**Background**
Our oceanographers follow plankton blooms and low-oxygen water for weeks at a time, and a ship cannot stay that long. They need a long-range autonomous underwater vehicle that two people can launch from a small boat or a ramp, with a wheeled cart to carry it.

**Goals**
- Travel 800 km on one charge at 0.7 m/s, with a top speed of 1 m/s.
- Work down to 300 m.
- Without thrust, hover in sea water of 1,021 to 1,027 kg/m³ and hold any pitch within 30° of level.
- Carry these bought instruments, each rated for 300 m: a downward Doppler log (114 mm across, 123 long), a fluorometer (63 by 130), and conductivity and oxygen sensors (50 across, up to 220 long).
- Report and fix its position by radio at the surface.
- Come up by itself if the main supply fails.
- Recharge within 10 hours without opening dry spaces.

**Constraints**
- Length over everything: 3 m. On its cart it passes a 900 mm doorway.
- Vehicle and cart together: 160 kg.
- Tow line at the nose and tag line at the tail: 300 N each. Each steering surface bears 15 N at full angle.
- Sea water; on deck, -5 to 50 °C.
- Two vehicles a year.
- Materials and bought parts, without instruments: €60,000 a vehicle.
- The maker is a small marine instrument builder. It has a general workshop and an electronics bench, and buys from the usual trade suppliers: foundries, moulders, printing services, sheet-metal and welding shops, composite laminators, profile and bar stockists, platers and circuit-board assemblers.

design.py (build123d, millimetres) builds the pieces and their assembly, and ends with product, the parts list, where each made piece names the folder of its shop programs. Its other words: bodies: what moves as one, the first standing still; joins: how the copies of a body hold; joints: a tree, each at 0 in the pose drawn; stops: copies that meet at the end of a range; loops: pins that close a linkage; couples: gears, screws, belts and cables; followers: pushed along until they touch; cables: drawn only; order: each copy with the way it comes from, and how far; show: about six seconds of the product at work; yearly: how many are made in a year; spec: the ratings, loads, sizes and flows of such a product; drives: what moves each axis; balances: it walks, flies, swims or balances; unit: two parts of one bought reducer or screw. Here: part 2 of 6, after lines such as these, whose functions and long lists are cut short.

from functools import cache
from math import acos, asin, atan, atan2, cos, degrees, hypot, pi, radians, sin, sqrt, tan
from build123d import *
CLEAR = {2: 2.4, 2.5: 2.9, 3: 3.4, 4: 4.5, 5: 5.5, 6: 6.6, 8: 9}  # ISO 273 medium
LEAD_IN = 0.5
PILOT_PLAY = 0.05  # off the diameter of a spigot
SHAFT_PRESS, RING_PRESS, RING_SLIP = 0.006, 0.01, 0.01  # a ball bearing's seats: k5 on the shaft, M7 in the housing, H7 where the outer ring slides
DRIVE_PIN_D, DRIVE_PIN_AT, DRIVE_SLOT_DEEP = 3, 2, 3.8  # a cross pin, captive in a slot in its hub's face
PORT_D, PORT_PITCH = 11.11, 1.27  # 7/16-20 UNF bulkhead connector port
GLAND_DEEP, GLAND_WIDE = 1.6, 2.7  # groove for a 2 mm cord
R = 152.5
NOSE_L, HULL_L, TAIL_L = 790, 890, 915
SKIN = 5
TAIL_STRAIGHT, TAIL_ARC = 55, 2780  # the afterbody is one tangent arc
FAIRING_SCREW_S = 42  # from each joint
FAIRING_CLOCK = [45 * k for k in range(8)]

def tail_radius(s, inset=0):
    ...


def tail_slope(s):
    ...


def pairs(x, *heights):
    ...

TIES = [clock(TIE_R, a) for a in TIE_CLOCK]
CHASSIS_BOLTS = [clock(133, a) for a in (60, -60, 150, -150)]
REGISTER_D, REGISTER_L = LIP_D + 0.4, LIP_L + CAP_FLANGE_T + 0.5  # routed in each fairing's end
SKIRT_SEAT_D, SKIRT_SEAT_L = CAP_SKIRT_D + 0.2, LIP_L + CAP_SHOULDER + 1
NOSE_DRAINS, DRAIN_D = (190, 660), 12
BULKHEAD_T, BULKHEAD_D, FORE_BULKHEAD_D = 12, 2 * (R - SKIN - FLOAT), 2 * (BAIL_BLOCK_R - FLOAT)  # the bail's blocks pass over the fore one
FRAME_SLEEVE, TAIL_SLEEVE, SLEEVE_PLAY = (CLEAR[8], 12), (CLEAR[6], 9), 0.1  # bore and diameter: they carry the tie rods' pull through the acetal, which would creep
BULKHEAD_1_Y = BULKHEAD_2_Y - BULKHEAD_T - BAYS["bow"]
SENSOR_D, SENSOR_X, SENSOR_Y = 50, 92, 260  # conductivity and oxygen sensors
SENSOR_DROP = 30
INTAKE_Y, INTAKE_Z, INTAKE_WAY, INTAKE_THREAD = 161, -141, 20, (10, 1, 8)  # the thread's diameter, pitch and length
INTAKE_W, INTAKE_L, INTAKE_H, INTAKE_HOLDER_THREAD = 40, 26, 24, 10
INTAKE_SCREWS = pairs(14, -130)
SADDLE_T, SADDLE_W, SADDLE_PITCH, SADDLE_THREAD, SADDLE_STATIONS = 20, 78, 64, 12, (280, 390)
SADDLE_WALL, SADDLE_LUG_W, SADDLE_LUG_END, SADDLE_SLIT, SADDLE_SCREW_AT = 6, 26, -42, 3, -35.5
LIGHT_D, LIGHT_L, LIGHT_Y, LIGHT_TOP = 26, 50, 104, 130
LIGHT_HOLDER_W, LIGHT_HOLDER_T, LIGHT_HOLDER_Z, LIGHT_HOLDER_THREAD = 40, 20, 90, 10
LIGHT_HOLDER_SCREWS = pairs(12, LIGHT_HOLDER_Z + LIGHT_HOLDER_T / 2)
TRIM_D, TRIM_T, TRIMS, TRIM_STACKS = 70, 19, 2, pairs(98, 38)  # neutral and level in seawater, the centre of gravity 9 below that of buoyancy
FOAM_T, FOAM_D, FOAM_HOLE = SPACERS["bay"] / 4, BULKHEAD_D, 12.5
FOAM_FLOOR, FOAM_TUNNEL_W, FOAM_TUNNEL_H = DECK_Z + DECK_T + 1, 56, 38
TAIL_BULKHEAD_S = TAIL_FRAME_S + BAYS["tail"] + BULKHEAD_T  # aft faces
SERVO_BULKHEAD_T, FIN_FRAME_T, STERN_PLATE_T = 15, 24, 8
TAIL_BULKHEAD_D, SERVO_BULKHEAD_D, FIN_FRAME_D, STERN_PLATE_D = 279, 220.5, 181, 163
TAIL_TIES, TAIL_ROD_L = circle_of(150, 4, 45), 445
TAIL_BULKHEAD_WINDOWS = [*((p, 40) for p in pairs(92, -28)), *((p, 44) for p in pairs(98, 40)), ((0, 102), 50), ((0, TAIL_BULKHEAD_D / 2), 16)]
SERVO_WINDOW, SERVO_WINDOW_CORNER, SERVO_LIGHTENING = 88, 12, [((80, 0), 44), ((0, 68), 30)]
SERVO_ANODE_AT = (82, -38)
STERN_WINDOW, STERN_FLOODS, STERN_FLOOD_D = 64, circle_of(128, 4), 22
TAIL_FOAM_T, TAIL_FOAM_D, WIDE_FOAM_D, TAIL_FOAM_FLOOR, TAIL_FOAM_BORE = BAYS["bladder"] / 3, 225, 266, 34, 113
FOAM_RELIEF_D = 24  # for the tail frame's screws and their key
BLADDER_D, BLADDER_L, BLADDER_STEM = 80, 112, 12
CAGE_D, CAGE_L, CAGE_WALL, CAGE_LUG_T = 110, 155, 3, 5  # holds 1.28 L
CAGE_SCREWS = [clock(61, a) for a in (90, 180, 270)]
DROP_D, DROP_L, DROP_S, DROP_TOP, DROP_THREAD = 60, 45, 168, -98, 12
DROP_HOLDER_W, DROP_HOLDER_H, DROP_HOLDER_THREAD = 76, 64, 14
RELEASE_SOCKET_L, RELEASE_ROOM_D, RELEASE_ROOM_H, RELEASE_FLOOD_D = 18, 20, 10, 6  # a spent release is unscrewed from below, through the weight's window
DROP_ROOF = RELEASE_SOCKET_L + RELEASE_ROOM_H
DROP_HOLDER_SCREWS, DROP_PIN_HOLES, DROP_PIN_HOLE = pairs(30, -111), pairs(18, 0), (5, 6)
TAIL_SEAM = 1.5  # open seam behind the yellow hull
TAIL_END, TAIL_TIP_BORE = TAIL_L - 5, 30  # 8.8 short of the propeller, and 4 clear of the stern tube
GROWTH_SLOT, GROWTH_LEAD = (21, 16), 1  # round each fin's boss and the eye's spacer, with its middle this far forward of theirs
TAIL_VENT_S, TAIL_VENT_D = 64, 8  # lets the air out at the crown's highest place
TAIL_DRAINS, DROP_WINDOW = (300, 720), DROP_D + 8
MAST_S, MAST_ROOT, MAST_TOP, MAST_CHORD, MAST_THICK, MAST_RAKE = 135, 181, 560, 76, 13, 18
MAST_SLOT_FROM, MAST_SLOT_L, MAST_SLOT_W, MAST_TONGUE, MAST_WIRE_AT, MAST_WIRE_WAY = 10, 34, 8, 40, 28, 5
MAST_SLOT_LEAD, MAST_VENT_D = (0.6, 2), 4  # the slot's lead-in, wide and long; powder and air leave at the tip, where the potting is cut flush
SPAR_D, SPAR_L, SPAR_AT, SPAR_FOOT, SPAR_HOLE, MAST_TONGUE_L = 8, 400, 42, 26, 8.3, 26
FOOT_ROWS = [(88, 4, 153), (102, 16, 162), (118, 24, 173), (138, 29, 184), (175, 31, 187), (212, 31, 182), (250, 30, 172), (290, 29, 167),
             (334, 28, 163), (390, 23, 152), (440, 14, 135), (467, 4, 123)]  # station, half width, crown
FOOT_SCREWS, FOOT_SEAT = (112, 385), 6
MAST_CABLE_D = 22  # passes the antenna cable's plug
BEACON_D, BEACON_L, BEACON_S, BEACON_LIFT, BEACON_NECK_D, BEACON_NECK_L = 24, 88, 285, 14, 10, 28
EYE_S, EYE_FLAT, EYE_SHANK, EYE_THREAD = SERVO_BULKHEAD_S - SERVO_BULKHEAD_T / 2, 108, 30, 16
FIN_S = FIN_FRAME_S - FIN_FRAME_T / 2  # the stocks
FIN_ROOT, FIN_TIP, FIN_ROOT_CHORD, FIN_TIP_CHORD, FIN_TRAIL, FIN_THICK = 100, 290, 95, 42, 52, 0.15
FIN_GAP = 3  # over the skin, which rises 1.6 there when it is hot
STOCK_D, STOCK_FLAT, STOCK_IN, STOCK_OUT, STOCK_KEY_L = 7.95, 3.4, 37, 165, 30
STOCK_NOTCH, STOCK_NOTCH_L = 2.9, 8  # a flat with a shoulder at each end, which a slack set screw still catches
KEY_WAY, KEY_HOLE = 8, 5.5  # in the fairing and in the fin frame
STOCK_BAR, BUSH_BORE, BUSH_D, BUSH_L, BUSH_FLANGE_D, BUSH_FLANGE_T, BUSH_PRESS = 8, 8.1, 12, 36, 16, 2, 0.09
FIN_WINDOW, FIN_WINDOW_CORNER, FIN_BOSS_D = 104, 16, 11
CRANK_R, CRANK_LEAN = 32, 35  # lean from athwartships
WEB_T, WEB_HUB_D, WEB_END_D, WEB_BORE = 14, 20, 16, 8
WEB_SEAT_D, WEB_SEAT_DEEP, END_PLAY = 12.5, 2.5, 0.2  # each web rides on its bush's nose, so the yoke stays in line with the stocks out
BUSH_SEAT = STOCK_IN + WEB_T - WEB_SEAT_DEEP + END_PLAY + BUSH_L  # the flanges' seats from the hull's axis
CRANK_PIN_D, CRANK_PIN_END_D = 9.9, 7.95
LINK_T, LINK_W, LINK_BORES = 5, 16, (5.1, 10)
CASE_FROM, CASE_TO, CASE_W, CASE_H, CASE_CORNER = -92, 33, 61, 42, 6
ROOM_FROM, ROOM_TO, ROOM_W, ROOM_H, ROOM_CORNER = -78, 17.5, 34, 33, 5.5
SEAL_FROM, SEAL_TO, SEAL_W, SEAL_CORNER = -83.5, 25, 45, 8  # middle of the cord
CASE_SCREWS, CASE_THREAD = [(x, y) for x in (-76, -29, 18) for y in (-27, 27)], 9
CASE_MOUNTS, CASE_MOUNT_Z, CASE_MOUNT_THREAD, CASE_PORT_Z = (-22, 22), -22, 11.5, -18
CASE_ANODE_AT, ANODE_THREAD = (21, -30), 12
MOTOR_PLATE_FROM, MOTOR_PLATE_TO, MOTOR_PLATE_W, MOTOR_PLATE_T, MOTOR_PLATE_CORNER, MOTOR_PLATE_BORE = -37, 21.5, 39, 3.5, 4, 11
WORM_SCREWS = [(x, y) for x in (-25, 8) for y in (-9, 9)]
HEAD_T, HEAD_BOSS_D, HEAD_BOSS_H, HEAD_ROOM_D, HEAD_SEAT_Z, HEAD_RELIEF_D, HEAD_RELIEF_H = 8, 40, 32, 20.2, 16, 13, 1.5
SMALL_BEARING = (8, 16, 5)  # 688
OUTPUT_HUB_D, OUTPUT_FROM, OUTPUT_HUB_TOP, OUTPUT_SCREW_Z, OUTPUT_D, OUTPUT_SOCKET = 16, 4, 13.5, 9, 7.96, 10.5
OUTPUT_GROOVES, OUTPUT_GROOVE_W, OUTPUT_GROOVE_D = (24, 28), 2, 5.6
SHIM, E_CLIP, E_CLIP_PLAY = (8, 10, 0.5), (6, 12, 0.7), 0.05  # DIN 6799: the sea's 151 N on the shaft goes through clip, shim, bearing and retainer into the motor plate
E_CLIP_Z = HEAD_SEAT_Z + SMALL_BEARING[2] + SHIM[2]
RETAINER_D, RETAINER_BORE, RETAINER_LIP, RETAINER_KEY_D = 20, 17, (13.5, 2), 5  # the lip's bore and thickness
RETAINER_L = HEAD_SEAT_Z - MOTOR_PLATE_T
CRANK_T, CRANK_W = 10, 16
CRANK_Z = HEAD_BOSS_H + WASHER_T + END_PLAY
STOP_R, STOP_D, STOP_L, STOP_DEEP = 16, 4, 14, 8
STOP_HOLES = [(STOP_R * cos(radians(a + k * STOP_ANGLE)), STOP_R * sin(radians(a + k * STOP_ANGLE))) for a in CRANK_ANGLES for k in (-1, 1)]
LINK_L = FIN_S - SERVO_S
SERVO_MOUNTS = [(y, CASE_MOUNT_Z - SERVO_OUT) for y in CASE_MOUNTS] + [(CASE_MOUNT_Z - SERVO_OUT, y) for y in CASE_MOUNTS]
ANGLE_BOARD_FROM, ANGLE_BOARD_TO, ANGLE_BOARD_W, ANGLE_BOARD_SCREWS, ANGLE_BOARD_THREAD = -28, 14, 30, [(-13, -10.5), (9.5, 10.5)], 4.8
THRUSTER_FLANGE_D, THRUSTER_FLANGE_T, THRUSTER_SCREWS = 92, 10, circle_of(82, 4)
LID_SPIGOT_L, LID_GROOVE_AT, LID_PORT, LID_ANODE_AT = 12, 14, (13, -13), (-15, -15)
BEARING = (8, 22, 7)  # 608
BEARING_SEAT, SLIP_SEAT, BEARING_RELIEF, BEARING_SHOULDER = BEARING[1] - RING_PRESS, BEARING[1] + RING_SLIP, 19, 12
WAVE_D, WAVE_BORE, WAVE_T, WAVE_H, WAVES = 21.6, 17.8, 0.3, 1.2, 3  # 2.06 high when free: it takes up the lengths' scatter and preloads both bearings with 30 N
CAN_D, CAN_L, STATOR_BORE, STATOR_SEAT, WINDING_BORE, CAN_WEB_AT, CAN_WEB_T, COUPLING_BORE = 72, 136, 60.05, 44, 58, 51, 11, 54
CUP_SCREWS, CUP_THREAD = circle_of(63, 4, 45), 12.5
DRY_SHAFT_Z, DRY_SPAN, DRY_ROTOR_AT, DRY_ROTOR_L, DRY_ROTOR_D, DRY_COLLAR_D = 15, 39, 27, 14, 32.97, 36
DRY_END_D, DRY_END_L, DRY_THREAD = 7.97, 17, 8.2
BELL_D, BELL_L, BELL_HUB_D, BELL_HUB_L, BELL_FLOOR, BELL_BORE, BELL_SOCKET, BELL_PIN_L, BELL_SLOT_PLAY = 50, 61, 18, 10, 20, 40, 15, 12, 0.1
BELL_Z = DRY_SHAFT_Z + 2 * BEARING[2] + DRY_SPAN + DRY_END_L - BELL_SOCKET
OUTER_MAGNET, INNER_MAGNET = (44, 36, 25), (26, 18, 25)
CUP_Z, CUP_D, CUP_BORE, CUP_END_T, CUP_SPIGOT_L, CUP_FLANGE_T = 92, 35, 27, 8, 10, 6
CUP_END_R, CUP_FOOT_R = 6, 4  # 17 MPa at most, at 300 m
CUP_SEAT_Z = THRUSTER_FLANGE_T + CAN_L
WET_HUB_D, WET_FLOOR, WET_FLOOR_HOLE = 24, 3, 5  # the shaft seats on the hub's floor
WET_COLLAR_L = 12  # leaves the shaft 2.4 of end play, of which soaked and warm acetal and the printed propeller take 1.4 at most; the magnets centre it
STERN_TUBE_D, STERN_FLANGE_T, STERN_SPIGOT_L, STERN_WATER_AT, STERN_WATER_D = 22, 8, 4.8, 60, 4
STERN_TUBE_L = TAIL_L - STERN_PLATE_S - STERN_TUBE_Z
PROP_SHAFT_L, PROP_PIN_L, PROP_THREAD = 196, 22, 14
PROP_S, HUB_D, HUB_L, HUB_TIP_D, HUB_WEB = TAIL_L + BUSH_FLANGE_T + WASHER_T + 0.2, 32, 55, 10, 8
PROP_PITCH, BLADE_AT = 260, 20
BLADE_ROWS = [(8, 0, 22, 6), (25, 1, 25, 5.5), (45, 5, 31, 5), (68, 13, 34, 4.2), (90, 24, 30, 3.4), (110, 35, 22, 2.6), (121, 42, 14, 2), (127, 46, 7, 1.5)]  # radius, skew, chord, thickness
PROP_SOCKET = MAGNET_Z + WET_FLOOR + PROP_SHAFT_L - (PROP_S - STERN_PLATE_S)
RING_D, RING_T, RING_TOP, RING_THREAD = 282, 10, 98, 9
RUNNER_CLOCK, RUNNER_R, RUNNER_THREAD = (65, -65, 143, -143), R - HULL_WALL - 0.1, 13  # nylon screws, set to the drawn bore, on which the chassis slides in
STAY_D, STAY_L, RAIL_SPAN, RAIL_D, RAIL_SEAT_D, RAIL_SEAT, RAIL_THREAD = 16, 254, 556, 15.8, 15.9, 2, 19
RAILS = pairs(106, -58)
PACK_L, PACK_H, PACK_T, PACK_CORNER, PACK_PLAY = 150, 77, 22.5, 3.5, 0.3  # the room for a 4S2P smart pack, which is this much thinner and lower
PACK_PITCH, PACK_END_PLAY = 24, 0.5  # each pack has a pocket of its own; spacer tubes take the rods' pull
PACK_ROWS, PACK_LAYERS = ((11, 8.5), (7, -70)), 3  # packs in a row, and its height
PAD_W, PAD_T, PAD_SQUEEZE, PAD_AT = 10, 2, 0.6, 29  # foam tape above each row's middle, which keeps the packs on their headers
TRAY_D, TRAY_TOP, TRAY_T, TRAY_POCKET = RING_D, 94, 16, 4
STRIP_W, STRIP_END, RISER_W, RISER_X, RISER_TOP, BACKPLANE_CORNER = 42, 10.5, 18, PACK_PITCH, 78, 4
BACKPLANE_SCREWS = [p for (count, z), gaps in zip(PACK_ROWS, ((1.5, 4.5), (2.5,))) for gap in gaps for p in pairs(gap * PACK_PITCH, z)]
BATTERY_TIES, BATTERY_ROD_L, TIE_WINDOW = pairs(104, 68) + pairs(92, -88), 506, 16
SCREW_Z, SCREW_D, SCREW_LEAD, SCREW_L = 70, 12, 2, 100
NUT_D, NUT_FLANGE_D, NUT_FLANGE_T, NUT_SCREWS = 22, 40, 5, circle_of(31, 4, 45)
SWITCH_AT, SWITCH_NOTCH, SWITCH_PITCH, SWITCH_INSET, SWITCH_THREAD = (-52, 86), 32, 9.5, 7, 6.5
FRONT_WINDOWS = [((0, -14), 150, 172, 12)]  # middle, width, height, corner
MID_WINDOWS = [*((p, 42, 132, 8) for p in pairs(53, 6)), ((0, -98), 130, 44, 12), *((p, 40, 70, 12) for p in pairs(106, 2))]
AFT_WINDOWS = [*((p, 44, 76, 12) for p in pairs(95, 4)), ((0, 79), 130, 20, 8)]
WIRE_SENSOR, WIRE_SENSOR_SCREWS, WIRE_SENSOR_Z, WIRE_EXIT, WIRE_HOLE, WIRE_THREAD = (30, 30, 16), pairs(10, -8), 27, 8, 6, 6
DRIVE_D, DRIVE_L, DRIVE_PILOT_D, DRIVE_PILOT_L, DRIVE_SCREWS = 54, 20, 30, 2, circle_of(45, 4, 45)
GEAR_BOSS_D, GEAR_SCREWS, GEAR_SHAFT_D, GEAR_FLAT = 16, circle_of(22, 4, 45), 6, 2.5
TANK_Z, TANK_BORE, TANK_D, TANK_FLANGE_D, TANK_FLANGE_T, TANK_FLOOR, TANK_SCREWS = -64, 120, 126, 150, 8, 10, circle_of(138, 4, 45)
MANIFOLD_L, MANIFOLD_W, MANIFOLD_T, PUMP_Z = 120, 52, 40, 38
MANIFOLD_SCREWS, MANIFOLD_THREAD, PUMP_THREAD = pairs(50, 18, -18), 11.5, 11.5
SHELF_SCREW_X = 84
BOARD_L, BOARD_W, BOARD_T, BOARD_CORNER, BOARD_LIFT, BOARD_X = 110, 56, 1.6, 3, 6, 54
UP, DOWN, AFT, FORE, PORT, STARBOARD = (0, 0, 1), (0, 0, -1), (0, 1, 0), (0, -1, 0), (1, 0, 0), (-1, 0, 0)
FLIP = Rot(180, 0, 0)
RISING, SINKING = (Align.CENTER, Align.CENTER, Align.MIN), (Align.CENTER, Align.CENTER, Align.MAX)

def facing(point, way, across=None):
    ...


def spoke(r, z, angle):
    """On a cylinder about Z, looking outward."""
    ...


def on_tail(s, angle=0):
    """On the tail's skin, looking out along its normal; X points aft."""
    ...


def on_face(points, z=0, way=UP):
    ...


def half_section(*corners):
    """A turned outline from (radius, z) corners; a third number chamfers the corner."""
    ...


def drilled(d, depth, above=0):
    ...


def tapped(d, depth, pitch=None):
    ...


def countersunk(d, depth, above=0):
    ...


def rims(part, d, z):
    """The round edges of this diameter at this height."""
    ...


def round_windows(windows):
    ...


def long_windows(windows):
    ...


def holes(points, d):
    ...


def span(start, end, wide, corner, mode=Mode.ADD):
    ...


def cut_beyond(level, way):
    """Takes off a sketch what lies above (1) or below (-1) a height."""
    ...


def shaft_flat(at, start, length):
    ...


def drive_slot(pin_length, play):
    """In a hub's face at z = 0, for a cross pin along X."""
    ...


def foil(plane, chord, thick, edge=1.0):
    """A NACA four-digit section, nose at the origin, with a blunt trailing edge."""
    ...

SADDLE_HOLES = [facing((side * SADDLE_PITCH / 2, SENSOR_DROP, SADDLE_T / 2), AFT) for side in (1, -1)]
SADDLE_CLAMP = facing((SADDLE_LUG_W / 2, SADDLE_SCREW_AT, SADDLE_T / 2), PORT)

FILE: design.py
@cache
def make_saddle():
    """A slit collar that hangs under the deck."""
    with BuildPart() as saddle:
        with BuildSketch() as outline:
            Circle(SENSOR_D / 2 + SADDLE_WALL)
            cut_beyond(0, 1)
            Rectangle(SADDLE_W, SENSOR_DROP, align=(Align.CENTER, Align.MIN))
            Rectangle(SADDLE_LUG_W, -SADDLE_LUG_END, align=(Align.CENTER, Align.MAX))
            fillet(outline.vertices().filter_by(lambda v: SADDLE_LUG_END < v.Y < 1 and abs(v.X) < SADDLE_W / 2), 3.5)
            holes([(0, 0)], SENSOR_D + PILOT_PLAY)
            Rectangle(SADDLE_SLIT, -SADDLE_LUG_END, align=(Align.CENTER, Align.MAX), mode=Mode.SUBTRACT)
        extrude(amount=SADDLE_T)
        with Locations(*SADDLE_HOLES):
            tapped(5, SADDLE_THREAD)
        with Locations(SADDLE_CLAMP):
            drilled(CLEAR[4], SADDLE_LUG_W / 2)
            drilled(4, SADDLE_LUG_W)
    return saddle.part


LIGHT_REACH = BULKHEAD_1_Y - BULKHEAD_T - LIGHT_Y
LIGHT_HOLDER_HOLES = [facing((x, LIGHT_REACH, z - LIGHT_HOLDER_Z), AFT) for x, z in LIGHT_HOLDER_SCREWS]
LIGHT_SET_SCREW = facing((LIGHT_HOLDER_W / 2, 0, LIGHT_HOLDER_T / 2), PORT)


@cache
def make_light_holder():
    with BuildPart() as holder:
        with BuildSketch():
            Circle(LIGHT_HOLDER_W / 2)
            Rectangle(LIGHT_HOLDER_W, LIGHT_REACH, align=(Align.CENTER, Align.MIN))
            holes([(0, 0)], LIGHT_D + 0.2)
        extrude(amount=LIGHT_HOLDER_T)
        with Locations(*LIGHT_HOLDER_HOLES):
            tapped(4, LIGHT_HOLDER_THREAD)
        with Locations(LIGHT_SET_SCREW):
            drilled(3, LIGHT_HOLDER_W / 2)
    return holder.part


INTAKE_REACH = INTAKE_Y - BULKHEAD_1_Y
INTAKE_HOLES = [facing((x, -INTAKE_REACH, z - INTAKE_Z), FORE) for x, z in INTAKE_SCREWS]


@cache
def make_intake_holder():
    """The strainer screws into it from below, through the skin, and the hose barb from above."""
    with BuildPart() as holder:
        with BuildSketch():
            with Locations((0, INTAKE_L / 2 - INTAKE_REACH)):
                RectangleRounded(INTAKE_W, INTAKE_L, 2)
            holes([(0, 0)], INTAKE_THREAD[0])
        extrude(amount=INTAKE_H)
        with Locations(*INTAKE_HOLES):
            tapped(4, INTAKE_HOLDER_THREAD)
    return holder.part


@cache
def make_trim_weight():
    with BuildPart() as weight:
        with BuildSketch():
            Circle(TRIM_D / 2)
            holes([(0, 0)], CLEAR[6])
        extrude(amount=TRIM_T)
    return weight.part


@cache
def make_nose_foam():
    with BuildPart() as foam:
        with BuildSketch():
            Circle(FOAM_D / 2)
            cut_beyond(FOAM_FLOOR, -1)
            long_windows([((0, FOAM_FLOOR), FOAM_TUNNEL_W, 2 * FOAM_TUNNEL_H, 12)])
            holes(TIES[:2], FOAM_HOLE)
        extrude(amount=FOAM_T)
    return foam.part


# ==== Tail
def tail_section(inset, start, end):
    """Half section of the tail's solid body, taken in by inset."""
    with BuildSketch(Plane.XZ) as sketch:
        with BuildLine():
            Polyline((tail_radius(end, inset), end), (0, end), (0, start), (R - inset, start), (R - inset, TAIL_STRAIGHT))
            RadiusArc((R - inset, TAIL_STRAIGHT), (tail_radius(end, inset), end), inset - TAIL_ARC)
        make_face()
    return sketch.sketch


WEB_MID = STOCK_IN + WEB_T / 2
MAST_CABLE_S = MAST_S + MAST_WIRE_AT - (MAST_ROOT - R) * tan(radians(MAST_RAKE))
TAIL_SCREWS = [spoke(R, FAIRING_SCREW_S, a) for a in FAIRING_CLOCK]
KEY_WAYS = [(a, side * WEB_MID) for a in (90, 180) for side in (1, -1)]  # for the key to each web's set screw: from starboard and from below
TAIL_HOLES = [*((spoke(sqrt(tail_radius(FIN_S) ** 2 - off**2), FIN_S, a) * Pos(0, off), KEY_WAY) for a, off in KEY_WAYS),
              *((on_tail(s), 7) for s in FOOT_SCREWS), (on_tail(MAST_CABLE_S), MAST_CABLE_D), (on_tail(TAIL_VENT_S), TAIL_VENT_D),
              *((on_tail(s, 180), DRAIN_D) for s in TAIL_DRAINS)]
TAIL_SLOTS = [(EYE_S - GROWTH_LEAD, 0), *((FIN_S - GROWTH_LEAD, a) for a in (0, 90, 180, 270))]  # station and clock angle


@cache
def make_tail_fairing():
    with BuildPart() as fairing:
        revolve(tail_section(0, TAIL_SEAM, TAIL_END), Axis.Z)
        revolve(tail_section(SKIN, TAIL_SEAM, TAIL_END), Axis.Z, mode=Mode.SUBTRACT)
        with Locations(FLIP):
            drilled(REGISTER_D, REGISTER_L)
            drilled(SKIRT_SEAT_D, SKIRT_SEAT_L)
        with Locations((0, 0, TAIL_END)):
            drilled(TAIL_TIP_BORE, 2 * SKIN)
        with Locations(*TAIL_SCREWS):
            countersunk(5, 2 * SKIN)
        for place, d in [*TAIL_HOLES, (spoke(R, DROP_S, 180), DROP_WINDOW)]:
            with Locations(place):
                drilled(d, 3 * SKIN, SKIN)
        for s, a in TAIL_SLOTS:
            with BuildSketch(Plane(spoke(tail_radius(s) + SKIN, s, a))):
                SlotOverall(*GROWTH_SLOT)
            extrude(amount=-4 * SKIN, mode=Mode.SUBTRACT)
    return fairing.part


@cache
def make_tail_bulkhead():
    with BuildPart() as bulkhead:
        with BuildSketch():
            Circle(TAIL_BULKHEAD_D / 2)
            round_windows(TAIL_BULKHEAD_WINDOWS)
            holes(TIES, FRAME_SLEEVE[1] + SLEEVE_PLAY)
            holes(TAIL_TIES, TAIL_SLEEVE[1] + SLEEVE_PLAY)
            holes(DROP_HOLDER_SCREWS, CLEAR[5])
            holes(CAGE_SCREWS, 4)
            holes([(0, 0)], BLADDER_STEM + 0.5)
        extrude(amount=BULKHEAD_T)
    return bulkhead.part


def make_tail_sleeve():
    return make_ring(*TAIL_SLEEVE, BULKHEAD_T)


def make_fin_frame_sleeve():
    return make_ring(*TAIL_SLEEVE, FIN_FRAME_T)


EYE_HOLE = facing((0, EYE_FLAT, SERVO_BULKHEAD_T / 2), AFT)


@cache
def make_servo_bulkhead():
    with BuildPart() as bulkhead:
        with BuildSketch():
            Circle(SERVO_BULKHEAD_D / 2)
            cut_beyond(EYE_FLAT, 1)
            long_windows([((0, 0), SERVO_WINDOW, SERVO_WINDOW, SERVO_WINDOW_CORNER)])
            round_windows(SERVO_LIGHTENING)
            holes(TAIL_TIES, CLEAR[6])
            holes(SERVO_MOUNTS, CLEAR[5])
            holes([SERVO_ANODE_AT], 6)
        extrude(amount=SERVO_BULKHEAD_T)
        with Locations(EYE_HOLE):
            tapped(8, EYE_THREAD)
    return bulkhead.part


FIN_BUSH_HOLES = [spoke(BUSH_SEAT, FIN_FRAME_T / 2, a) for a in (0, 90, 180, 270)]
FIN_KEY_HOLES = [spoke(sqrt((FIN_FRAME_D / 2) ** 2 - off**2), FIN_FRAME_T / 2, -a) * Pos(0, off) for a, off in KEY_WAYS]


@cache
def make_fin_frame():
    with BuildPart() as frame:
        with BuildSketch():
            Circle(FIN_FRAME_D / 2)
            Rectangle(2 * BUSH_SEAT, 2 * BUSH_SEAT, mode=Mode.INTERSECT)
            long_windows([((0, 0), FIN_WINDOW, FIN_WINDOW, FIN_WINDOW_CORNER)])
            holes(TAIL_TIES, TAIL_SLEEVE[1] + SLEEVE_PLAY)
        extrude(amount=FIN_FRAME_T)
        with Locations(*FIN_BUSH_HOLES):
            drilled(BUSH_D, FIN_FRAME_D / 4)
        with Locations(*FIN_KEY_HOLES):
            drilled(KEY_HOLE, FIN_FRAME_D / 4, KEY_HOLE)
    return frame.part


@cache
def make_stern_plate():
    with BuildPart() as plate:
        with BuildSketch():
            Circle(STERN_PLATE_D / 2)
            holes([(0, 0)], STERN_WINDOW)
            holes(STERN_FLOODS, STERN_FLOOD_D)
            holes(TAIL_TIES, 6)
            holes(THRUSTER_SCREWS, CLEAR[4])
        extrude(amount=STERN_PLATE_T)
    return plate.part


@cache
def make_tail_foam(d=TAIL_FOAM_D):
    with BuildPart() as foam:
        with BuildSketch():
            Circle(d / 2)
            cut_beyond(TAIL_FOAM_FLOOR, -1)
            holes([(0, 0)], TAIL_FOAM_BORE)
            holes([p for p in TAIL_TIES if p[1] > 0], FOAM_HOLE)
            holes(TIES[:2], FOAM_RELIEF_D)
        extrude(amount=TAIL_FOAM_T)
    return foam.part


def make_wide_foam():
    return make_tail_foam(WIDE_FOAM_D)


@cache
def make_bladder_cage():
    outer, inner = CAGE_D / 2, CAGE_D / 2 - CAGE_WALL
    with BuildPart() as cage:
        with BuildSketch():
            with Locations(*CAGE_SCREWS):
                Circle(8)
            holes(CAGE_SCREWS, CLEAR[4])
            holes([(0, 0)], 2 * inner + 1)
        extrude(amount=CAGE_LUG_T)
        revolve(half_section((inner, 0), (outer, 0), (outer, CAGE_L, 8), (10, CAGE_L), (10, CAGE_L - CAGE_WALL), (inner, CAGE_L - CAGE_WALL, 6)), Axis.Z)
        with Locations(*[spoke(outer, z, a) for z in (30, 60, 90, 120) for a in FAIRING_CLOCK]):  # flood holes
            drilled(10, 2 * CAGE_WALL)
    return cage.part


DROP_REACH = TAIL_BULKHEAD_S - BULKHEAD_T - DROP_S
DROP_HOLDER_Z = DROP_TOP + DROP_ROOF - DROP_HOLDER_H
DROP_HOLDER_HOLES = [facing((x, DROP_REACH, z - DROP_HOLDER_Z), AFT) for x, z in DROP_HOLDER_SCREWS]
RELEASE_FLOOD = facing((DROP_HOLDER_W / 2, 0, DROP_HOLDER_H - RELEASE_SOCKET_L - RELEASE_ROOM_H / 2), PORT)


@cache
def make_drop_holder():
    with BuildPart() as holder:
        with BuildSketch():
            Circle(DROP_HOLDER_W / 2)
            Rectangle(DROP_HOLDER_W, DROP_REACH, align=(Align.CENTER, Align.MIN))
            holes([(0, 0)], 12)
        extrude(amount=DROP_HOLDER_H)
        with Locations(FLIP):
            drilled(DROP_D + 2, DROP_HOLDER_H - DROP_ROOF)
            drilled(RELEASE_ROOM_D, DROP_HOLDER_H - RELEASE_SOCKET_L)
        with Locations(RELEASE_FLOOD):  # lets the sea in to the burn wire
            drilled(RELEASE_FLOOD_D, DROP_HOLDER_W)
        with Locations(*DROP_HOLDER_HOLES):
            tapped(5, DROP_HOLDER_THREAD)
    return holder.part


@cache
def make_drop_weight():
    with BuildPart() as weight:
        revolve(half_section((0, 0), (DROP_D / 2, 0, 2), (DROP_D / 2, DROP_L, 2), (0, DROP_L)), Axis.Z)
        with Locations((0, 0, DROP_L)):
            tapped(6, DROP_THREAD)
        with Locations(*on_face(DROP_PIN_HOLES, 0, DOWN)):  # for a pin spanner
            drilled(*DROP_PIN_HOLE)
    return weight.part


# ==== Mast: x aft, z up, from the leading edge's root
MAST_WAY = (sin(radians(MAST_RAKE)), 0, cos(radians(MAST_RAKE)))
MAST_L = (MAST_TOP - MAST_ROOT) / cos(radians(MAST_RAKE))
MAST_FROM_TAIL = Pos(-MAST_S, 0, -MAST_ROOT) * facing((0, 0, 0), PORT, AFT)  # the tail fairing, seen from the mast
BEACON_SEAT = on_tail(BEACON_S) * Pos(0, 0, BEACON_LIFT) * facing((-BEACON_L / 2, 0, 0), PORT)
SPAR_SEAT = facing((SPAR_AT, 0, 0), MAST_WAY) * Pos(0, 0, -SPAR_FOOT)


def mast_slot(length, play=0):
    with BuildSketch() as sketch:
        with Locations((MAST_SLOT_FROM + length / 2, 0)):
            SlotOverall(length - play, MAST_SLOT_W - play)
    return sketch.sketch


@cache
def make_mast():
    with BuildPart() as mast:
        loft([foil(Plane(Vector(MAST_WAY) * along), MAST_CHORD, MAST_THICK) for along in (0, MAST_L)], ruled=True)
        extrude(mast_slot(MAST_SLOT_L), MAST_L - 4, dir=MAST_WAY, mode=Mode.SUBTRACT)  # for the antennas
        wide, long = MAST_SLOT_LEAD
        loft([mast_slot(MAST_SLOT_L, -2 * wide), Pos(Vector(MAST_WAY) * long) * mast_slot(MAST_SLOT_L)], mode=Mode.SUBTRACT)
        with Locations(facing((MAST_WIRE_AT, 0, 0), MAST_WAY)):
            drilled(MAST_VENT_D, 0, MAST_L + MAST_VENT_D)
        with Locations(SPAR_SEAT):
            drilled(SPAR_HOLE, 0, SPAR_L + 1)
    return mast.part


@cache
def make_mast_foot():
    with BuildPart() as foot:
        for s, wide, crown in FOOT_ROWS:
            base, top = tail_radius(s) - 6 - MAST_ROOT, crown - MAST_ROOT
            with BuildSketch(Plane.YZ.offset(s - MAST_S)):
                with BuildLine():
                    Spline((-wide, base), (-0.5 * wide, 0.3 * base + 0.7 * top), (0, top), (0.5 * wide, 0.3 * base + 0.7 * top), (wide, base))
                    Line((wide, base), (-wide, base))
                make_face()
        loft()
        split(bisect_by=Plane.XY, keep=Keep.BOTTOM)
        extrude(foil(Plane.XY, MAST_CHORD, MAST_THICK), -24, dir=MAST_WAY)
        extrude(mast_slot(MAST_TONGUE_L, 0.3), MAST_TONGUE, dir=MAST_WAY)
        revolve(tail_section(0, 0, TAIL_L).moved(MAST_FROM_TAIL), Axis((0, 0, -MAST_ROOT), PORT), mode=Mode.SUBTRACT)
        with Locations(facing((MAST_WIRE_AT, 0, 0), MAST_WAY)):
            drilled(MAST_WIRE_WAY, MAST_TONGUE, 2 * MAST_TONGUE)
        with Locations(SPAR_SEAT):
            drilled(SPAR_HOLE, 0, 2 * SPAR_FOOT)
        with Locations(MAST_FROM_TAIL * BEACON_SEAT):
            drilled(BEACON_D + 0.3, 0.3, BEACON_L + 0.3)
            drilled(BEACON_NECK_D + 0.3, BEACON_NECK_L + 0.3)
        with Locations(MAST_FROM_TAIL * on_tail(BEACON_S) * Pos(-BEACON_NECK_L / 2, 0, BEACON_LIFT)):
            Box(BEACON_L + BEACON_NECK_L + 0.6, 2 * BEACON_D, BEACON_D, align=RISING, mode=Mode.SUBTRACT)
        with Locations(*[MAST_FROM_TAIL * on_tail(s) for s in FOOT_SCREWS]):
            drilled(10.8, 1, 1.3)  # over the rivet nut's head
            drilled(CLEAR[5], 0, FOOT_SEAT)
            with Locations((0, 0, FOOT_SEAT)):
                drilled(9.2, 0, BEACON_D)
    return foot.part


# ==== Fins and linkage
def stock_socket(play, flat_from, depth):
    """A bonded seat for a stock's end and its two flats, from z = 0 upward."""
    with BuildPart() as socket:
        Cylinder((STOCK_D + play) / 2, depth, align=RISING)
        with PolarLocations(0, 2):
            shaft_flat(STOCK_FLAT + play / 2, flat_from, depth)
    return socket.part


@cache
def make_fin():
    """x aft, z outward from the root, about the stock. Its boss stops on the bush's flange, which keeps the root off the skin."""
    taper = (FIN_ROOT_CHORD - FIN_TIP_CHORD) / (FIN_TIP - FIN_ROOT)
    boss = BUSH_SEAT + BUSH_FLANGE_T + END_PLAY
    with BuildPart() as fin:
        loft([foil(Plane((FIN_TRAIL - chord, 0, z)), chord, FIN_THICK * chord) for z in (-15, FIN_TIP - FIN_ROOT) for chord in [FIN_ROOT_CHORD - taper * z]], ruled=True)
        split(bisect_by=Plane((0, 0, tail_radius(FIN_S) + FIN_GAP - FIN_ROOT), z_dir=(tan(radians(tail_slope(FIN_S))), 0, 1)), keep=Keep.TOP)
        with Locations(Location((0, 0, boss - FIN_ROOT), (0, 0, 90))):
            Cylinder(FIN_BOSS_D / 2, FIN_ROOT - boss + FIN_GAP + SKIN, align=RISING)
            add(stock_socket(0.25, STOCK_OUT - STOCK_KEY_L - boss + 0.3, STOCK_OUT - boss), mode=Mode.SUBTRACT)
    return fin.part


STOCK_L = STOCK_OUT - STOCK_IN


@cache
def make_stock():
    with BuildPart() as stock:
        Cylinder(STOCK_D / 2, STOCK_L, align=RISING)
        chamfer(stock.edges().filter_by(GeomType.CIRCLE), LEAD_IN)
        shaft_flat(STOCK_NOTCH, (WEB_T - STOCK_NOTCH_L) / 2, STOCK_NOTCH_L)
        with PolarLocations(0, 2):
            shaft_flat(STOCK_FLAT, STOCK_L - STOCK_KEY_L, STOCK_KEY_L)
    return stock.part


@cache
def make_bush():
    """z = 0 is the flange's seat; what turns against the flange keeps the bush in."""
    outer, bore = (BUSH_D + BUSH_PRESS) / 2, BUSH_BORE / 2
    with BuildPart() as bush:
        revolve(half_section((bore, -BUSH_FLANGE_T, LEAD_IN), (BUSH_FLANGE_D / 2, -BUSH_FLANGE_T), (BUSH_FLANGE_D / 2, 0), (outer, 0), (outer, BUSH_L, LEAD_IN), (bore, BUSH_L, LEAD_IN)), Axis.Z)
    return bush.part


WEB_SET_SCREW = Rot(0, 0, CRANK_LEAN) * facing((-WEB_HUB_D / 2, 0, WEB_T / 2), STARBOARD)


@cache
def make_web():
    with BuildPart() as web:
        with BuildSketch():
            Circle(WEB_HUB_D / 2)
            with Locations((CRANK_R / 2, 0)):
                SlotCenterToCenter(CRANK_R, WEB_END_D)
            fillet([v for v in vertices() if 0 < v.X < CRANK_R / 2], 8)
            holes([(0, 0), (CRANK_R, 0)], WEB_BORE)
        extrude(amount=WEB_T)
        with Locations(FLIP, Pos(0, 0, WEB_T)):
            drilled(WEB_SEAT_D, WEB_SEAT_DEEP)
        chamfer([e for e in web.edges().filter_by(GeomType.CIRCLE) if e.is_closed and e.radius < WEB_BORE / 2 + 0.1], LEAD_IN)
        with Locations(WEB_SET_SCREW):
            drilled(5, WEB_HUB_D / 2)
    return web.part


@cache
def make_crank_pin():
    end, tip = CRANK_PIN_END_D / 2, STOCK_IN + WEB_T - 1
    half = [(0, tip), (end, tip, LEAD_IN), (end, STOCK_IN), (CRANK_PIN_D / 2, STOCK_IN, 0.3)]
    with BuildPart() as pin:
        revolve(half_section(*[(r, -z, *cut) for r, z, *cut in half], *half[::-1]), Axis.Z)
    return pin.part


@cache
def make_link():
    with BuildPart() as link:
        with BuildSketch():
            with Locations((LINK_L / 2, 0)):
                SlotCenterToCenter(LINK_L, LINK_W)
            round_windows(zip([(0, 0), (LINK_L, 0)], LINK_BORES))
        extrude(amount=LINK_T)
    return link.part


# ==== Fin actuator
CASE_PORT = facing((CASE_FROM, 0, CASE_PORT_Z), STARBOARD)
CASE_ANODE = facing((CASE_FROM, *CASE_ANODE_AT), STARBOARD)
CASE_MOUNT_HOLES = [facing((CASE_TO, y, CASE_MOUNT_Z), PORT) for y in CASE_MOUNTS]


@cache
def make_servo_case():
    with BuildPart() as case:
        with BuildSketch():
            span(CASE_FROM, CASE_TO, CASE_W, CASE_CORNER)
        extrude(amount=-CASE_H)
        with BuildSketch():
            span(ROOM_FROM, ROOM_TO, ROOM_W, ROOM_CORNER)
        extrude(amount=-ROOM_H, mode=Mode.SUBTRACT)
        with BuildSketch():
            for half, mode in ((GLAND_WIDE / 2, Mode.ADD), (-GLAND_WIDE / 2, Mode.SUBTRACT)):
                span(SEAL_FROM - half, SEAL_TO + half, SEAL_W + 2 * half, SEAL_CORNER + half, mode)
        extrude(amount=-GLAND_DEEP, mode=Mode.SUBTRACT)
        with Locations(*CASE_SCREWS):
            tapped(3, CASE_THREAD)
        with Locations(*on_face(ANGLE_BOARD_SCREWS, -ROOM_H)):
            tapped(2.5, ANGLE_BOARD_THREAD)
        with Locations(*CASE_MOUNT_HOLES):
            tapped(5, CASE_MOUNT_THREAD)
        with Locations(CASE_PORT):
            drilled(PORT_D, ROOM_FROM - CASE_FROM)
        with Locations(CASE_ANODE):
            tapped(6, ANODE_THREAD)
    return case.part


@cache
def make_servo_head():
    """It slides on over the bearing, and stands clear of it and of its retainer by the end play."""
    bore, outside, width = SMALL_BEARING
    seat, ceiling = (outside + RING_SLIP) / 2, HEAD_SEAT_Z + END_PLAY
    seat_top, relief_top = ceiling + width, ceiling + width + HEAD_RELIEF_H
    with BuildPart() as head:
        with BuildSketch():
            span(CASE_FROM, CASE_TO, CASE_W, CASE_CORNER)
            holes(CASE_SCREWS, CLEAR[3])
        extrude(amount=HEAD_T)
        Cylinder(HEAD_BOSS_D / 2, HEAD_BOSS_H, align=RISING)
        with BuildSketch():
            span(MOTOR_PLATE_FROM - 0.1, MOTOR_PLATE_TO + 0.1, MOTOR_PLATE_W + 0.2, MOTOR_PLATE_CORNER + 0.1)
        extrude(amount=MOTOR_PLATE_T, mode=Mode.SUBTRACT)
        revolve(half_section((0, 0), (HEAD_ROOM_D / 2, 0), (HEAD_ROOM_D / 2, ceiling), (seat, ceiling, LEAD_IN), (seat, seat_top), (HEAD_RELIEF_D / 2, seat_top),
                             (HEAD_RELIEF_D / 2, relief_top), (bore / 2, relief_top, LEAD_IN), (bore / 2, HEAD_BOSS_H), (0, HEAD_BOSS_H)), Axis.Z, mode=Mode.SUBTRACT)
        with Locations(*on_face(STOP_HOLES, HEAD_BOSS_H)):
            drilled(STOP_D, STOP_DEEP)
    return head.part


@cache
def make_motor_plate():
    with BuildPart() as plate:
        with BuildSketch():
            span(MOTOR_PLATE_FROM, MOTOR_PLATE_TO, MOTOR_PLATE_W, MOTOR_PLATE_CORNER)
            holes([(0, 0)], MOTOR_PLATE_BORE)
        extrude(amount=MOTOR_PLATE_T)
        with Locations(*on_face(WORM_SCREWS, MOTOR_PLATE_T)):
            countersunk(3, MOTOR_PLATE_T)
    return plate.part


OUTPUT_SET_SCREW = facing((OUTPUT_HUB_D / 2, 0, OUTPUT_SCREW_Z), PORT)


@cache
def make_output_shaft():
    seat, stem, seat_top, top = (SMALL_BEARING[0] + SHAFT_PRESS) / 2, OUTPUT_D / 2, HEAD_SEAT_Z + SMALL_BEARING[2], CRANK_Z + CRANK_T
    cuts = [(E_CLIP_Z, E_CLIP[0], E_CLIP[2] + E_CLIP_PLAY), *((z, OUTPUT_GROOVE_D, OUTPUT_GROOVE_W) for z in OUTPUT_GROOVES)]
    grooves = [p for z, d, wide in cuts for p in ((stem, z), (d / 2, z), (d / 2, z + wide), (stem, z + wide))]
    with BuildPart() as shaft:
        revolve(half_section((0, OUTPUT_FROM + OUTPUT_SOCKET), (GEAR_SHAFT_D / 2, OUTPUT_FROM + OUTPUT_SOCKET), (GEAR_SHAFT_D / 2, OUTPUT_FROM, LEAD_IN), (OUTPUT_HUB_D / 2, OUTPUT_FROM, LEAD_IN),
                             (OUTPUT_HUB_D / 2, OUTPUT_HUB_TOP, LEAD_IN), (seat + 1.2, OUTPUT_HUB_TOP), (seat + 1.2, HEAD_SEAT_Z), (seat, HEAD_SEAT_Z), (seat, seat_top - 0.2), (stem, seat_top),
                             *grooves, (stem, top, LEAD_IN), (0, top)), Axis.Z)
        shaft_flat(STOCK_FLAT, CRANK_Z, CRANK_T)
        with Locations(OUTPUT_SET_SCREW):
            drilled(4, OUTPUT_HUB_D / 2)
    return shaft.part


RETAINER_KEY_HOLE = facing((RETAINER_D / 2, 0, OUTPUT_SCREW_Z - MOTOR_PLATE_T), PORT)

@cache
def make_bearing_retainer():
    """It stands on the motor plate, round the output shaft's hub, and its lip carries the bearing's outer ring."""
    outer, bore, lip, under = RETAINER_D / 2, RETAINER_BORE / 2, RETAINER_LIP[0] / 2, RETAINER_L - RETAINER_LIP[1]
    with BuildPart() as retainer:
        revolve(half_section((bore, 0), (outer, 0), (outer, RETAINER_L, LEAD_IN), (lip, RETAINER_L), (lip, under), (bore, under)), Axis.Z)
        with Locations(RETAINER_KEY_HOLE):
            drilled(RETAINER_KEY_D, outer)
    return retainer.part


CRANK_SET_SCREW = facing((-CRANK_W / 2, 0, CRANK_T / 2), STARBOARD)


@cache
def make_crank():
    with BuildPart() as crank:
        with BuildSketch():
            with Locations((CRANK_R / 2, 0)):
                SlotCenterToCenter(CRANK_R, CRANK_W)
            holes([(0, 0)], WEB_BORE)
        extrude(amount=CRANK_T)
        chamfer([e for e in crank.edges().filter_by(GeomType.CIRCLE) if e.is_closed], LEAD_IN)
        with Locations((CRANK_R, 0, CRANK_T)):
            drilled(4, CRANK_T)
        with Locations(CRANK_SET_SCREW):
            drilled(4, CRANK_W / 2)
    return crank.part


# ==== Thruster
def gland(bore, start):
    """Corners of a 2 mm cord's groove on a spigot that enters this bore."""
    spigot, root = (bore - PILOT_PLAY) / 2, bore / 2 - GLAND_DEEP
    return [(spigot, start), (root, start), (root, start + GLAND_WIDE), (spigot, start + GLAND_WIDE)]


LID_L = THRUSTER_FLANGE_T + LID_SPIGOT_L
LID_ANODE = facing((*LID_ANODE_AT, 0), DOWN)


@cache
def make_thruster_lid():
    flange, spigot, seat = THRUSTER_FLANGE_D / 2, (STATOR_BORE - PILOT_PLAY) / 2, DRY_SHAFT_Z - WAVE_H
    with BuildPart() as lid:
        revolve(half_section((0, 0), (flange, 0, LEAD_IN), (flange, THRUSTER_FLANGE_T, LEAD_IN), (spigot, THRUSTER_FLANGE_T), *gland(STATOR_BORE, LID_GROOVE_AT), (spigot, LID_L, LEAD_IN),
                             (SLIP_SEAT / 2, LID_L, LEAD_IN), (SLIP_SEAT / 2, seat), (WAVE_BORE / 2, seat), (WAVE_BORE / 2, seat - 1.5), (0, seat - 1.5)), Axis.Z)
        with Locations(*on_face(THRUSTER_SCREWS, 0, DOWN)):
            drilled(CLEAR[4], THRUSTER_FLANGE_T)
        with Locations(*on_face([LID_PORT], 0, DOWN)):
            drilled(PORT_D, LID_L)
        with Locations(LID_ANODE):
            tapped(6, ANODE_THREAD)
    return lid.part


@cache
def make_thruster_can():
    flange, seat = THRUSTER_FLANGE_D / 2, CAN_WEB_AT + BEARING[2]
    with BuildPart() as can:
        revolve(half_section((STATOR_BORE / 2, 0, 1), (flange, 0, LEAD_IN), (flange, THRUSTER_FLANGE_T, LEAD_IN), (CAN_D / 2, THRUSTER_FLANGE_T), (CAN_D / 2, CAN_L, LEAD_IN), (COUPLING_BORE / 2, CAN_L, 1),
                             (COUPLING_BORE / 2, CAN_WEB_AT + CAN_WEB_T), (BEARING_RELIEF / 2, CAN_WEB_AT + CAN_WEB_T), (BEARING_RELIEF / 2, seat), (SLIP_SEAT / 2, seat), (SLIP_SEAT / 2, CAN_WEB_AT, LEAD_IN),
                             (WINDING_BORE / 2, CAN_WEB_AT), (WINDING_BORE / 2, STATOR_SEAT), (STATOR_BORE / 2, STATOR_SEAT)), Axis.Z)
        with Locations(*on_face(THRUSTER_SCREWS, 0, DOWN)):
            drilled(4, THRUSTER_FLANGE_T)
        with Locations(*on_face(CUP_SCREWS, CAN_L)):
            tapped(4, CUP_THREAD)
    return can.part


BELL_PIN = facing((0, 0, BELL_Z + DRIVE_PIN_AT - DRY_SHAFT_Z), PORT)


@cache
def make_dry_shaft():
    seat, body, width = (BEARING[0] + SHAFT_PRESS) / 2, BEARING_SHOULDER / 2, BEARING[2]
    neck, end = width + DRY_SPAN, 2 * width + DRY_SPAN
    with BuildPart() as shaft:
        revolve(half_section((0, 0), (seat, 0, LEAD_IN), (seat, width), (body, width), (body, DRY_ROTOR_AT - 2), (DRY_COLLAR_D / 2, DRY_ROTOR_AT - 2), (DRY_COLLAR_D / 2, DRY_ROTOR_AT),
                             (DRY_ROTOR_D / 2, DRY_ROTOR_AT), (DRY_ROTOR_D / 2, DRY_ROTOR_AT + DRY_ROTOR_L, LEAD_IN), (body, DRY_ROTOR_AT + DRY_ROTOR_L), (body, neck), (seat, neck),
                             (seat, end), (DRY_END_D / 2, end + 0.5), (DRY_END_D / 2, end + DRY_END_L, LEAD_IN), (0, end + DRY_END_L)), Axis.Z)
        with Locations(BELL_PIN):
            drilled(DRIVE_PIN_D, DRY_END_D, DRY_END_D)
        with Locations((0, 0, end + DRY_END_L)):
            tapped(4, DRY_THREAD)
    return shaft.part


@cache
def make_magnet_bell():
    bore, seat = round(DRY_END_D) / 2, OUTER_MAGNET[0] / 2 + 0.025
    with BuildPart() as bell:
        revolve(half_section((bore, 0, 0.3), (BELL_HUB_D / 2, 0, LEAD_IN), (BELL_HUB_D / 2, BELL_HUB_L), (BELL_D / 2, BELL_HUB_L, LEAD_IN), (BELL_D / 2, BELL_L, LEAD_IN), (seat, BELL_L, LEAD_IN),
                             (seat, BELL_L - OUTER_MAGNET[2]), (BELL_BORE / 2, BELL_L - OUTER_MAGNET[2]), (BELL_BORE / 2, BELL_FLOOR), (0, BELL_FLOOR), (0, BELL_SOCKET), (bore, BELL_SOCKET)), Axis.Z)
        with Locations((0, 0, BELL_FLOOR)):
            countersunk(4, BELL_FLOOR)
        extrude(drive_slot(BELL_PIN_L, BELL_SLOT_PLAY), DRIVE_SLOT_DEEP, mode=Mode.SUBTRACT)
    return bell.part


CUP_SEAT = CUP_SEAT_Z - CUP_Z
CUP_GROOVE_AT = CUP_SEAT - CUP_SPIGOT_L + 3


@cache
def make_barrier_cup():
    spigot, end = (COUPLING_BORE - PILOT_PLAY) / 2, CUP_SEAT + CUP_FLANGE_T
    with BuildPart() as cup:
        revolve(half_section((0, 0), (CUP_D / 2, 0, 1), (CUP_D / 2, CUP_SEAT - CUP_SPIGOT_L), (spigot, CUP_SEAT - CUP_SPIGOT_L, LEAD_IN), *gland(COUPLING_BORE, CUP_GROOVE_AT), (spigot, CUP_SEAT),
                             (CAN_D / 2, CUP_SEAT), (CAN_D / 2, end, LEAD_IN), (CUP_BORE / 2, end, LEAD_IN), (CUP_BORE / 2, CUP_END_T), (0, CUP_END_T)), Axis.Z)
        fillet(rims(cup, CUP_BORE, CUP_END_T), CUP_END_R)
        fillet(rims(cup, CUP_D, CUP_SEAT - CUP_SPIGOT_L), CUP_FOOT_R)
        with Locations(*on_face(CUP_SCREWS, end)):
            drilled(CLEAR[4], CUP_FLANGE_T)
    return cup.part


WET_HUB_L = INNER_MAGNET[2] + WET_COLLAR_L
WET_SET_SCREW = facing((WET_HUB_D / 2, 0, WET_HUB_L - WET_COLLAR_L / 2), PORT)


@cache
def make_wet_hub():
    seat = INNER_MAGNET[1] / 2 - 0.025
    with BuildPart() as hub:
        revolve(half_section((WET_FLOOR_HOLE / 2, 0), (seat, 0, LEAD_IN), (seat, INNER_MAGNET[2]), (WET_HUB_D / 2, INNER_MAGNET[2]), (WET_HUB_D / 2, WET_HUB_L, LEAD_IN), (STOCK_BAR / 2, WET_HUB_L, LEAD_IN),
                             (STOCK_BAR / 2, WET_FLOOR), (WET_FLOOR_HOLE / 2, WET_FLOOR)), Axis.Z)
        with Locations(WET_SET_SCREW):
            drilled(5, WET_HUB_D / 2)
    return hub.part


STERN_WATER = facing((0, -STERN_TUBE_D / 2, STERN_WATER_AT), FORE)


@cache
def make_stern_tube():
    """z = 0 is the flange's seat on the barrier cup."""
    spigot = (CUP_BORE - PILOT_PLAY) / 2
    with BuildPart() as tube:
        revolve(half_section((BUSH_D / 2, -STERN_SPIGOT_L, LEAD_IN), (spigot, -STERN_SPIGOT_L, LEAD_IN), (spigot, 0), (CAN_D / 2, 0), (CAN_D / 2, STERN_FLANGE_T, LEAD_IN), (STERN_TUBE_D / 2, STERN_FLANGE_T, 4),
                             (STERN_TUBE_D / 2, STERN_TUBE_L, 1), (BUSH_D / 2, STERN_TUBE_L, LEAD_IN)), Axis.Z)
        with Locations(*on_face(CUP_SCREWS, STERN_FLANGE_T)):
            drilled(CLEAR[4], STERN_FLANGE_T)
        with Locations(STERN_WATER):  # lets water in to the bushes
            drilled(STERN_WATER_D, STERN_TUBE_D / 2)
    return tube.part


PROP_FLAT = (INNER_MAGNET[2] - WET_FLOOR + 1, WET_COLLAR_L - 2)  # start and length
PROP_PIN = facing((0, 0, PROP_SHAFT_L - PROP_SOCKET + DRIVE_PIN_AT), PORT)


@cache
def make_propeller_shaft():
    with BuildPart() as shaft:
        Cylinder(STOCK_D / 2, PROP_SHAFT_L, align=RISING)
        chamfer(shaft.edges().filter_by(GeomType.CIRCLE), LEAD_IN)
        shaft_flat(STOCK_FLAT, *PROP_FLAT)
        with Locations(PROP_PIN):
            drilled(DRIVE_PIN_D, STOCK_D, STOCK_D)
        with Locations((0, 0, PROP_SHAFT_L)):
            tapped(4, PROP_THREAD)
    return shaft.part


@cache
def make_propeller():
    """z aft. The blades lie on one helix, and their tips trail."""
    with BuildPart() as blade:
        for r, skew, chord, thick in BLADE_ROWS:
            pitch_angle = degrees(atan(PROP_PITCH / (2 * pi * r)))
            place = Rot(0, 0, skew) * facing((r, 0, BLADE_AT + PROP_PITCH * skew / 360), PORT, AFT) * Rot(0, 0, pitch_angle) * Pos(-chord / 2, 0)
            add(foil(Plane(place), chord, thick, 0.9))
        loft()
    with BuildPart() as propeller:
        with BuildSketch(Plane.XZ):
            with BuildLine():
                Polyline((HUB_TIP_D / 2, HUB_L), (0, HUB_L), (0, 0), (HUB_D / 2, 0))
                RadiusArc((HUB_D / 2, 0), (HUB_TIP_D / 2, HUB_L), -3 * HUB_L)
            make_face()
        revolve(axis=Axis.Z)
        with PolarLocations(0, 2):
            add(blade.part)
        with Locations(FLIP):
            drilled(STOCK_D + 0.25, PROP_SOCKET)
        extrude(drive_slot(PROP_PIN_L, 0.3), DRIVE_SLOT_DEEP, mode=Mode.SUBTRACT)
        with Locations((0, 0, PROP_SOCKET + HUB_WEB)):
            drilled(CLEAR[4], HUB_WEB)
            drilled(7.6, 0, HUB_L)
    return propeller.part


# ==== Chassis and battery
RING_SHELF_HOLES = [facing((side * SHELF_SCREW_X, RING_TOP, RING_T / 2), AFT) for side in (1, -1)]
RUNNER_HOLES = [spoke(RING_D / 2, RING_T / 2, a) for a in RUNNER_CLOCK]


def switch_holes(z):
    return [facing((SWITCH_AT[0] + side * SWITCH_PITCH / 2, SWITCH_AT[1], z), AFT) for side in (1, -1)]


SWITCH_SEAT = ((SWITCH_AT[0], RING_TOP), SWITCH_NOTCH, 2 * (RING_TOP - SWITCH_AT[1]), 5)


def ring_outline(windows):
    with BuildSketch() as sketch:
        Circle(RING_D / 2)
        cut_beyond(RING_TOP, 1)
        long_windows(windows)
    return sketch.sketch


@cache
def make_front_ring():
    with BuildPart() as ring:
        extrude(ring_outline([*FRONT_WINDOWS, SWITCH_SEAT]), RING_T)
        with Locations(*on_face(BATTERY_TIES, RING_T)):
            drilled(TIE_WINDOW, RING_T)
        with Locations(*on_face(RAILS, RING_T)):
            countersunk(6, RING_T)
        with Locations(*on_face(RAILS, 0, DOWN)):
            drilled(RAIL_SEAT_D, RAIL_SEAT)
        with Locations(*RING_SHELF_HOLES):
            tapped(4, RING_THREAD)
        with Locations(*RUNNER_HOLES):
            tapped(5, RUNNER_THREAD)
        with Locations(*switch_holes(SWITCH_INSET)):
            tapped(2, SWITCH_THREAD)
    return ring.part


SHIFTER_MOUNTS = [(x, SCREW_Z + z) for x, z in DRIVE_SCREWS]
SHIFT_SENSOR_MOUNTS = [(x, WIRE_SENSOR_Z + z) for x, z in WIRE_SENSOR_SCREWS]
WIRE_AT = (0, WIRE_SENSOR_Z + WIRE_EXIT)


@cache
def make_mid_ring():
    with BuildPart() as ring:
        extrude(ring_outline([*MID_WINDOWS, SWITCH_SEAT]), RING_T)
        for points, d in ((BATTERY_TIES, TIE_WINDOW), (RAILS, CLEAR[6]), ([(0, SCREW_Z)], DRIVE_PILOT_D), (SHIFTER_MOUNTS, 4), ([WIRE_AT], WIRE_HOLE)):
            with Locations(*on_face(points, RING_T)):
                drilled(d, RING_T)
        with Locations(*on_face(RAILS, RING_T)):
            drilled(RAIL_SEAT_D, RAIL_SEAT)
        with Locations(*on_face(SHIFT_SENSOR_MOUNTS, RING_T)):
            countersunk(3, RING_T)
        with Locations(*RING_SHELF_HOLES):
            tapped(4, RING_THREAD)
        with Locations(*RUNNER_HOLES):
            tapped(5, RUNNER_THREAD)
        with Locations(*switch_holes(RING_T - SWITCH_INSET)):
            tapped(2, SWITCH_THREAD)
    return ring.part


TANK_MOUNTS = [(x, TANK_Z + z) for x, z in TANK_SCREWS]
OIL_SENSOR_MOUNTS = [(x, TANK_Z - WIRE_EXIT + z) for x, z in WIRE_SENSOR_SCREWS]
MANIFOLD_MOUNTS = [(x, PUMP_Z + z) for x, z in MANIFOLD_SCREWS]
TANK_VENTS = [(p, 36) for p in pairs(36, TANK_Z + 6)]


@cache
def make_aft_ring():
    with BuildPart() as ring:
        extrude(ring_outline(AFT_WINDOWS), RING_T)
        for points, d in ((CHASSIS_BOLTS, CLEAR[6]), (TANK_MOUNTS, 4), (MANIFOLD_MOUNTS, CLEAR[5]), ([(0, TANK_Z)], WIRE_HOLE), *(([p], d) for p, d in TANK_VENTS)):
            with Locations(*on_face(points, RING_T)):
                drilled(d, RING_T)
        with Locations(*on_face(RAILS, 0, DOWN)):
            countersunk(6, RING_T)
        with Locations(*on_face(OIL_SENSOR_MOUNTS, RING_T)):
            countersunk(3, RING_T)
        with Locations(*RING_SHELF_HOLES):
            tapped(4, RING_THREAD)
    return ring.part


RAIL_L = RAIL_SPAN + 2 * RAIL_SEAT


@cache
def make_rail(d=RAIL_D, length=RAIL_L):
    with BuildPart() as rail:
        Cylinder(d / 2, length, align=RISING)
        chamfer(rail.edges().filter_by(GeomType.CIRCLE), LEAD_IN)
        with Locations(FLIP, Pos(0, 0, length)):
            tapped(6, RAIL_THREAD)
    return rail.part


def make_stay():
    return make_rail(STAY_D, STAY_L)


NUT_MOUNTS = [(x, SCREW_Z + z) for x, z in NUT_SCREWS]


def backplane_outline(riser_x, play=0):
    """A strip along each row of packs, and a riser that joins them."""
    with BuildSketch() as sketch:
        for count, z in PACK_ROWS:
            with Locations((0, z)):
                Rectangle((count - 1) * PACK_PITCH + 2 * (STRIP_END + play), STRIP_W + 2 * play)
        with Locations((riser_x, PACK_ROWS[1][1])):
            Rectangle(RISER_W + 2 * play, RISER_TOP + play - PACK_ROWS[1][1], align=(Align.CENTER, Align.MIN))
        fillet(sketch.vertices(), BACKPLANE_CORNER)
    return sketch.sketch


@cache
def make_backplane():
    """Its parts face aft, toward the packs that plug into it."""
    with BuildPart() as board:
        with BuildSketch():
            add(backplane_outline(-RISER_X))
            holes(BACKPLANE_SCREWS, 3.2)
        extrude(amount=BOARD_T)
    return board.part


PAD_SEAT = TRAY_POCKET + PAD_T - PAD_SQUEEZE
PADS = [((0, z + PAD_AT), (count - 1) * PACK_PITCH + PACK_T - 2 * PACK_CORNER) for count, z in PACK_ROWS]  # middle and length


def pack_pocket(depth):
    """With its lead-in, from z = 0 downward."""
    with BuildPart() as pocket:
        with BuildSketch(Plane.XY.offset(-LEAD_IN)) as mouth:
            RectangleRounded(PACK_T, PACK_H, PACK_CORNER)
        extrude(mouth.sketch, LEAD_IN - depth)
        extrude(mouth.sketch, LEAD_IN, taper=-45)
    return pocket.part


def pad_channel(middle, length):
    with BuildSketch() as sketch:
        with Locations(middle):
            RectangleRounded(length + 2 * PACK_CORNER, PAD_W + 1, PACK_CORNER)
    return sketch.sketch
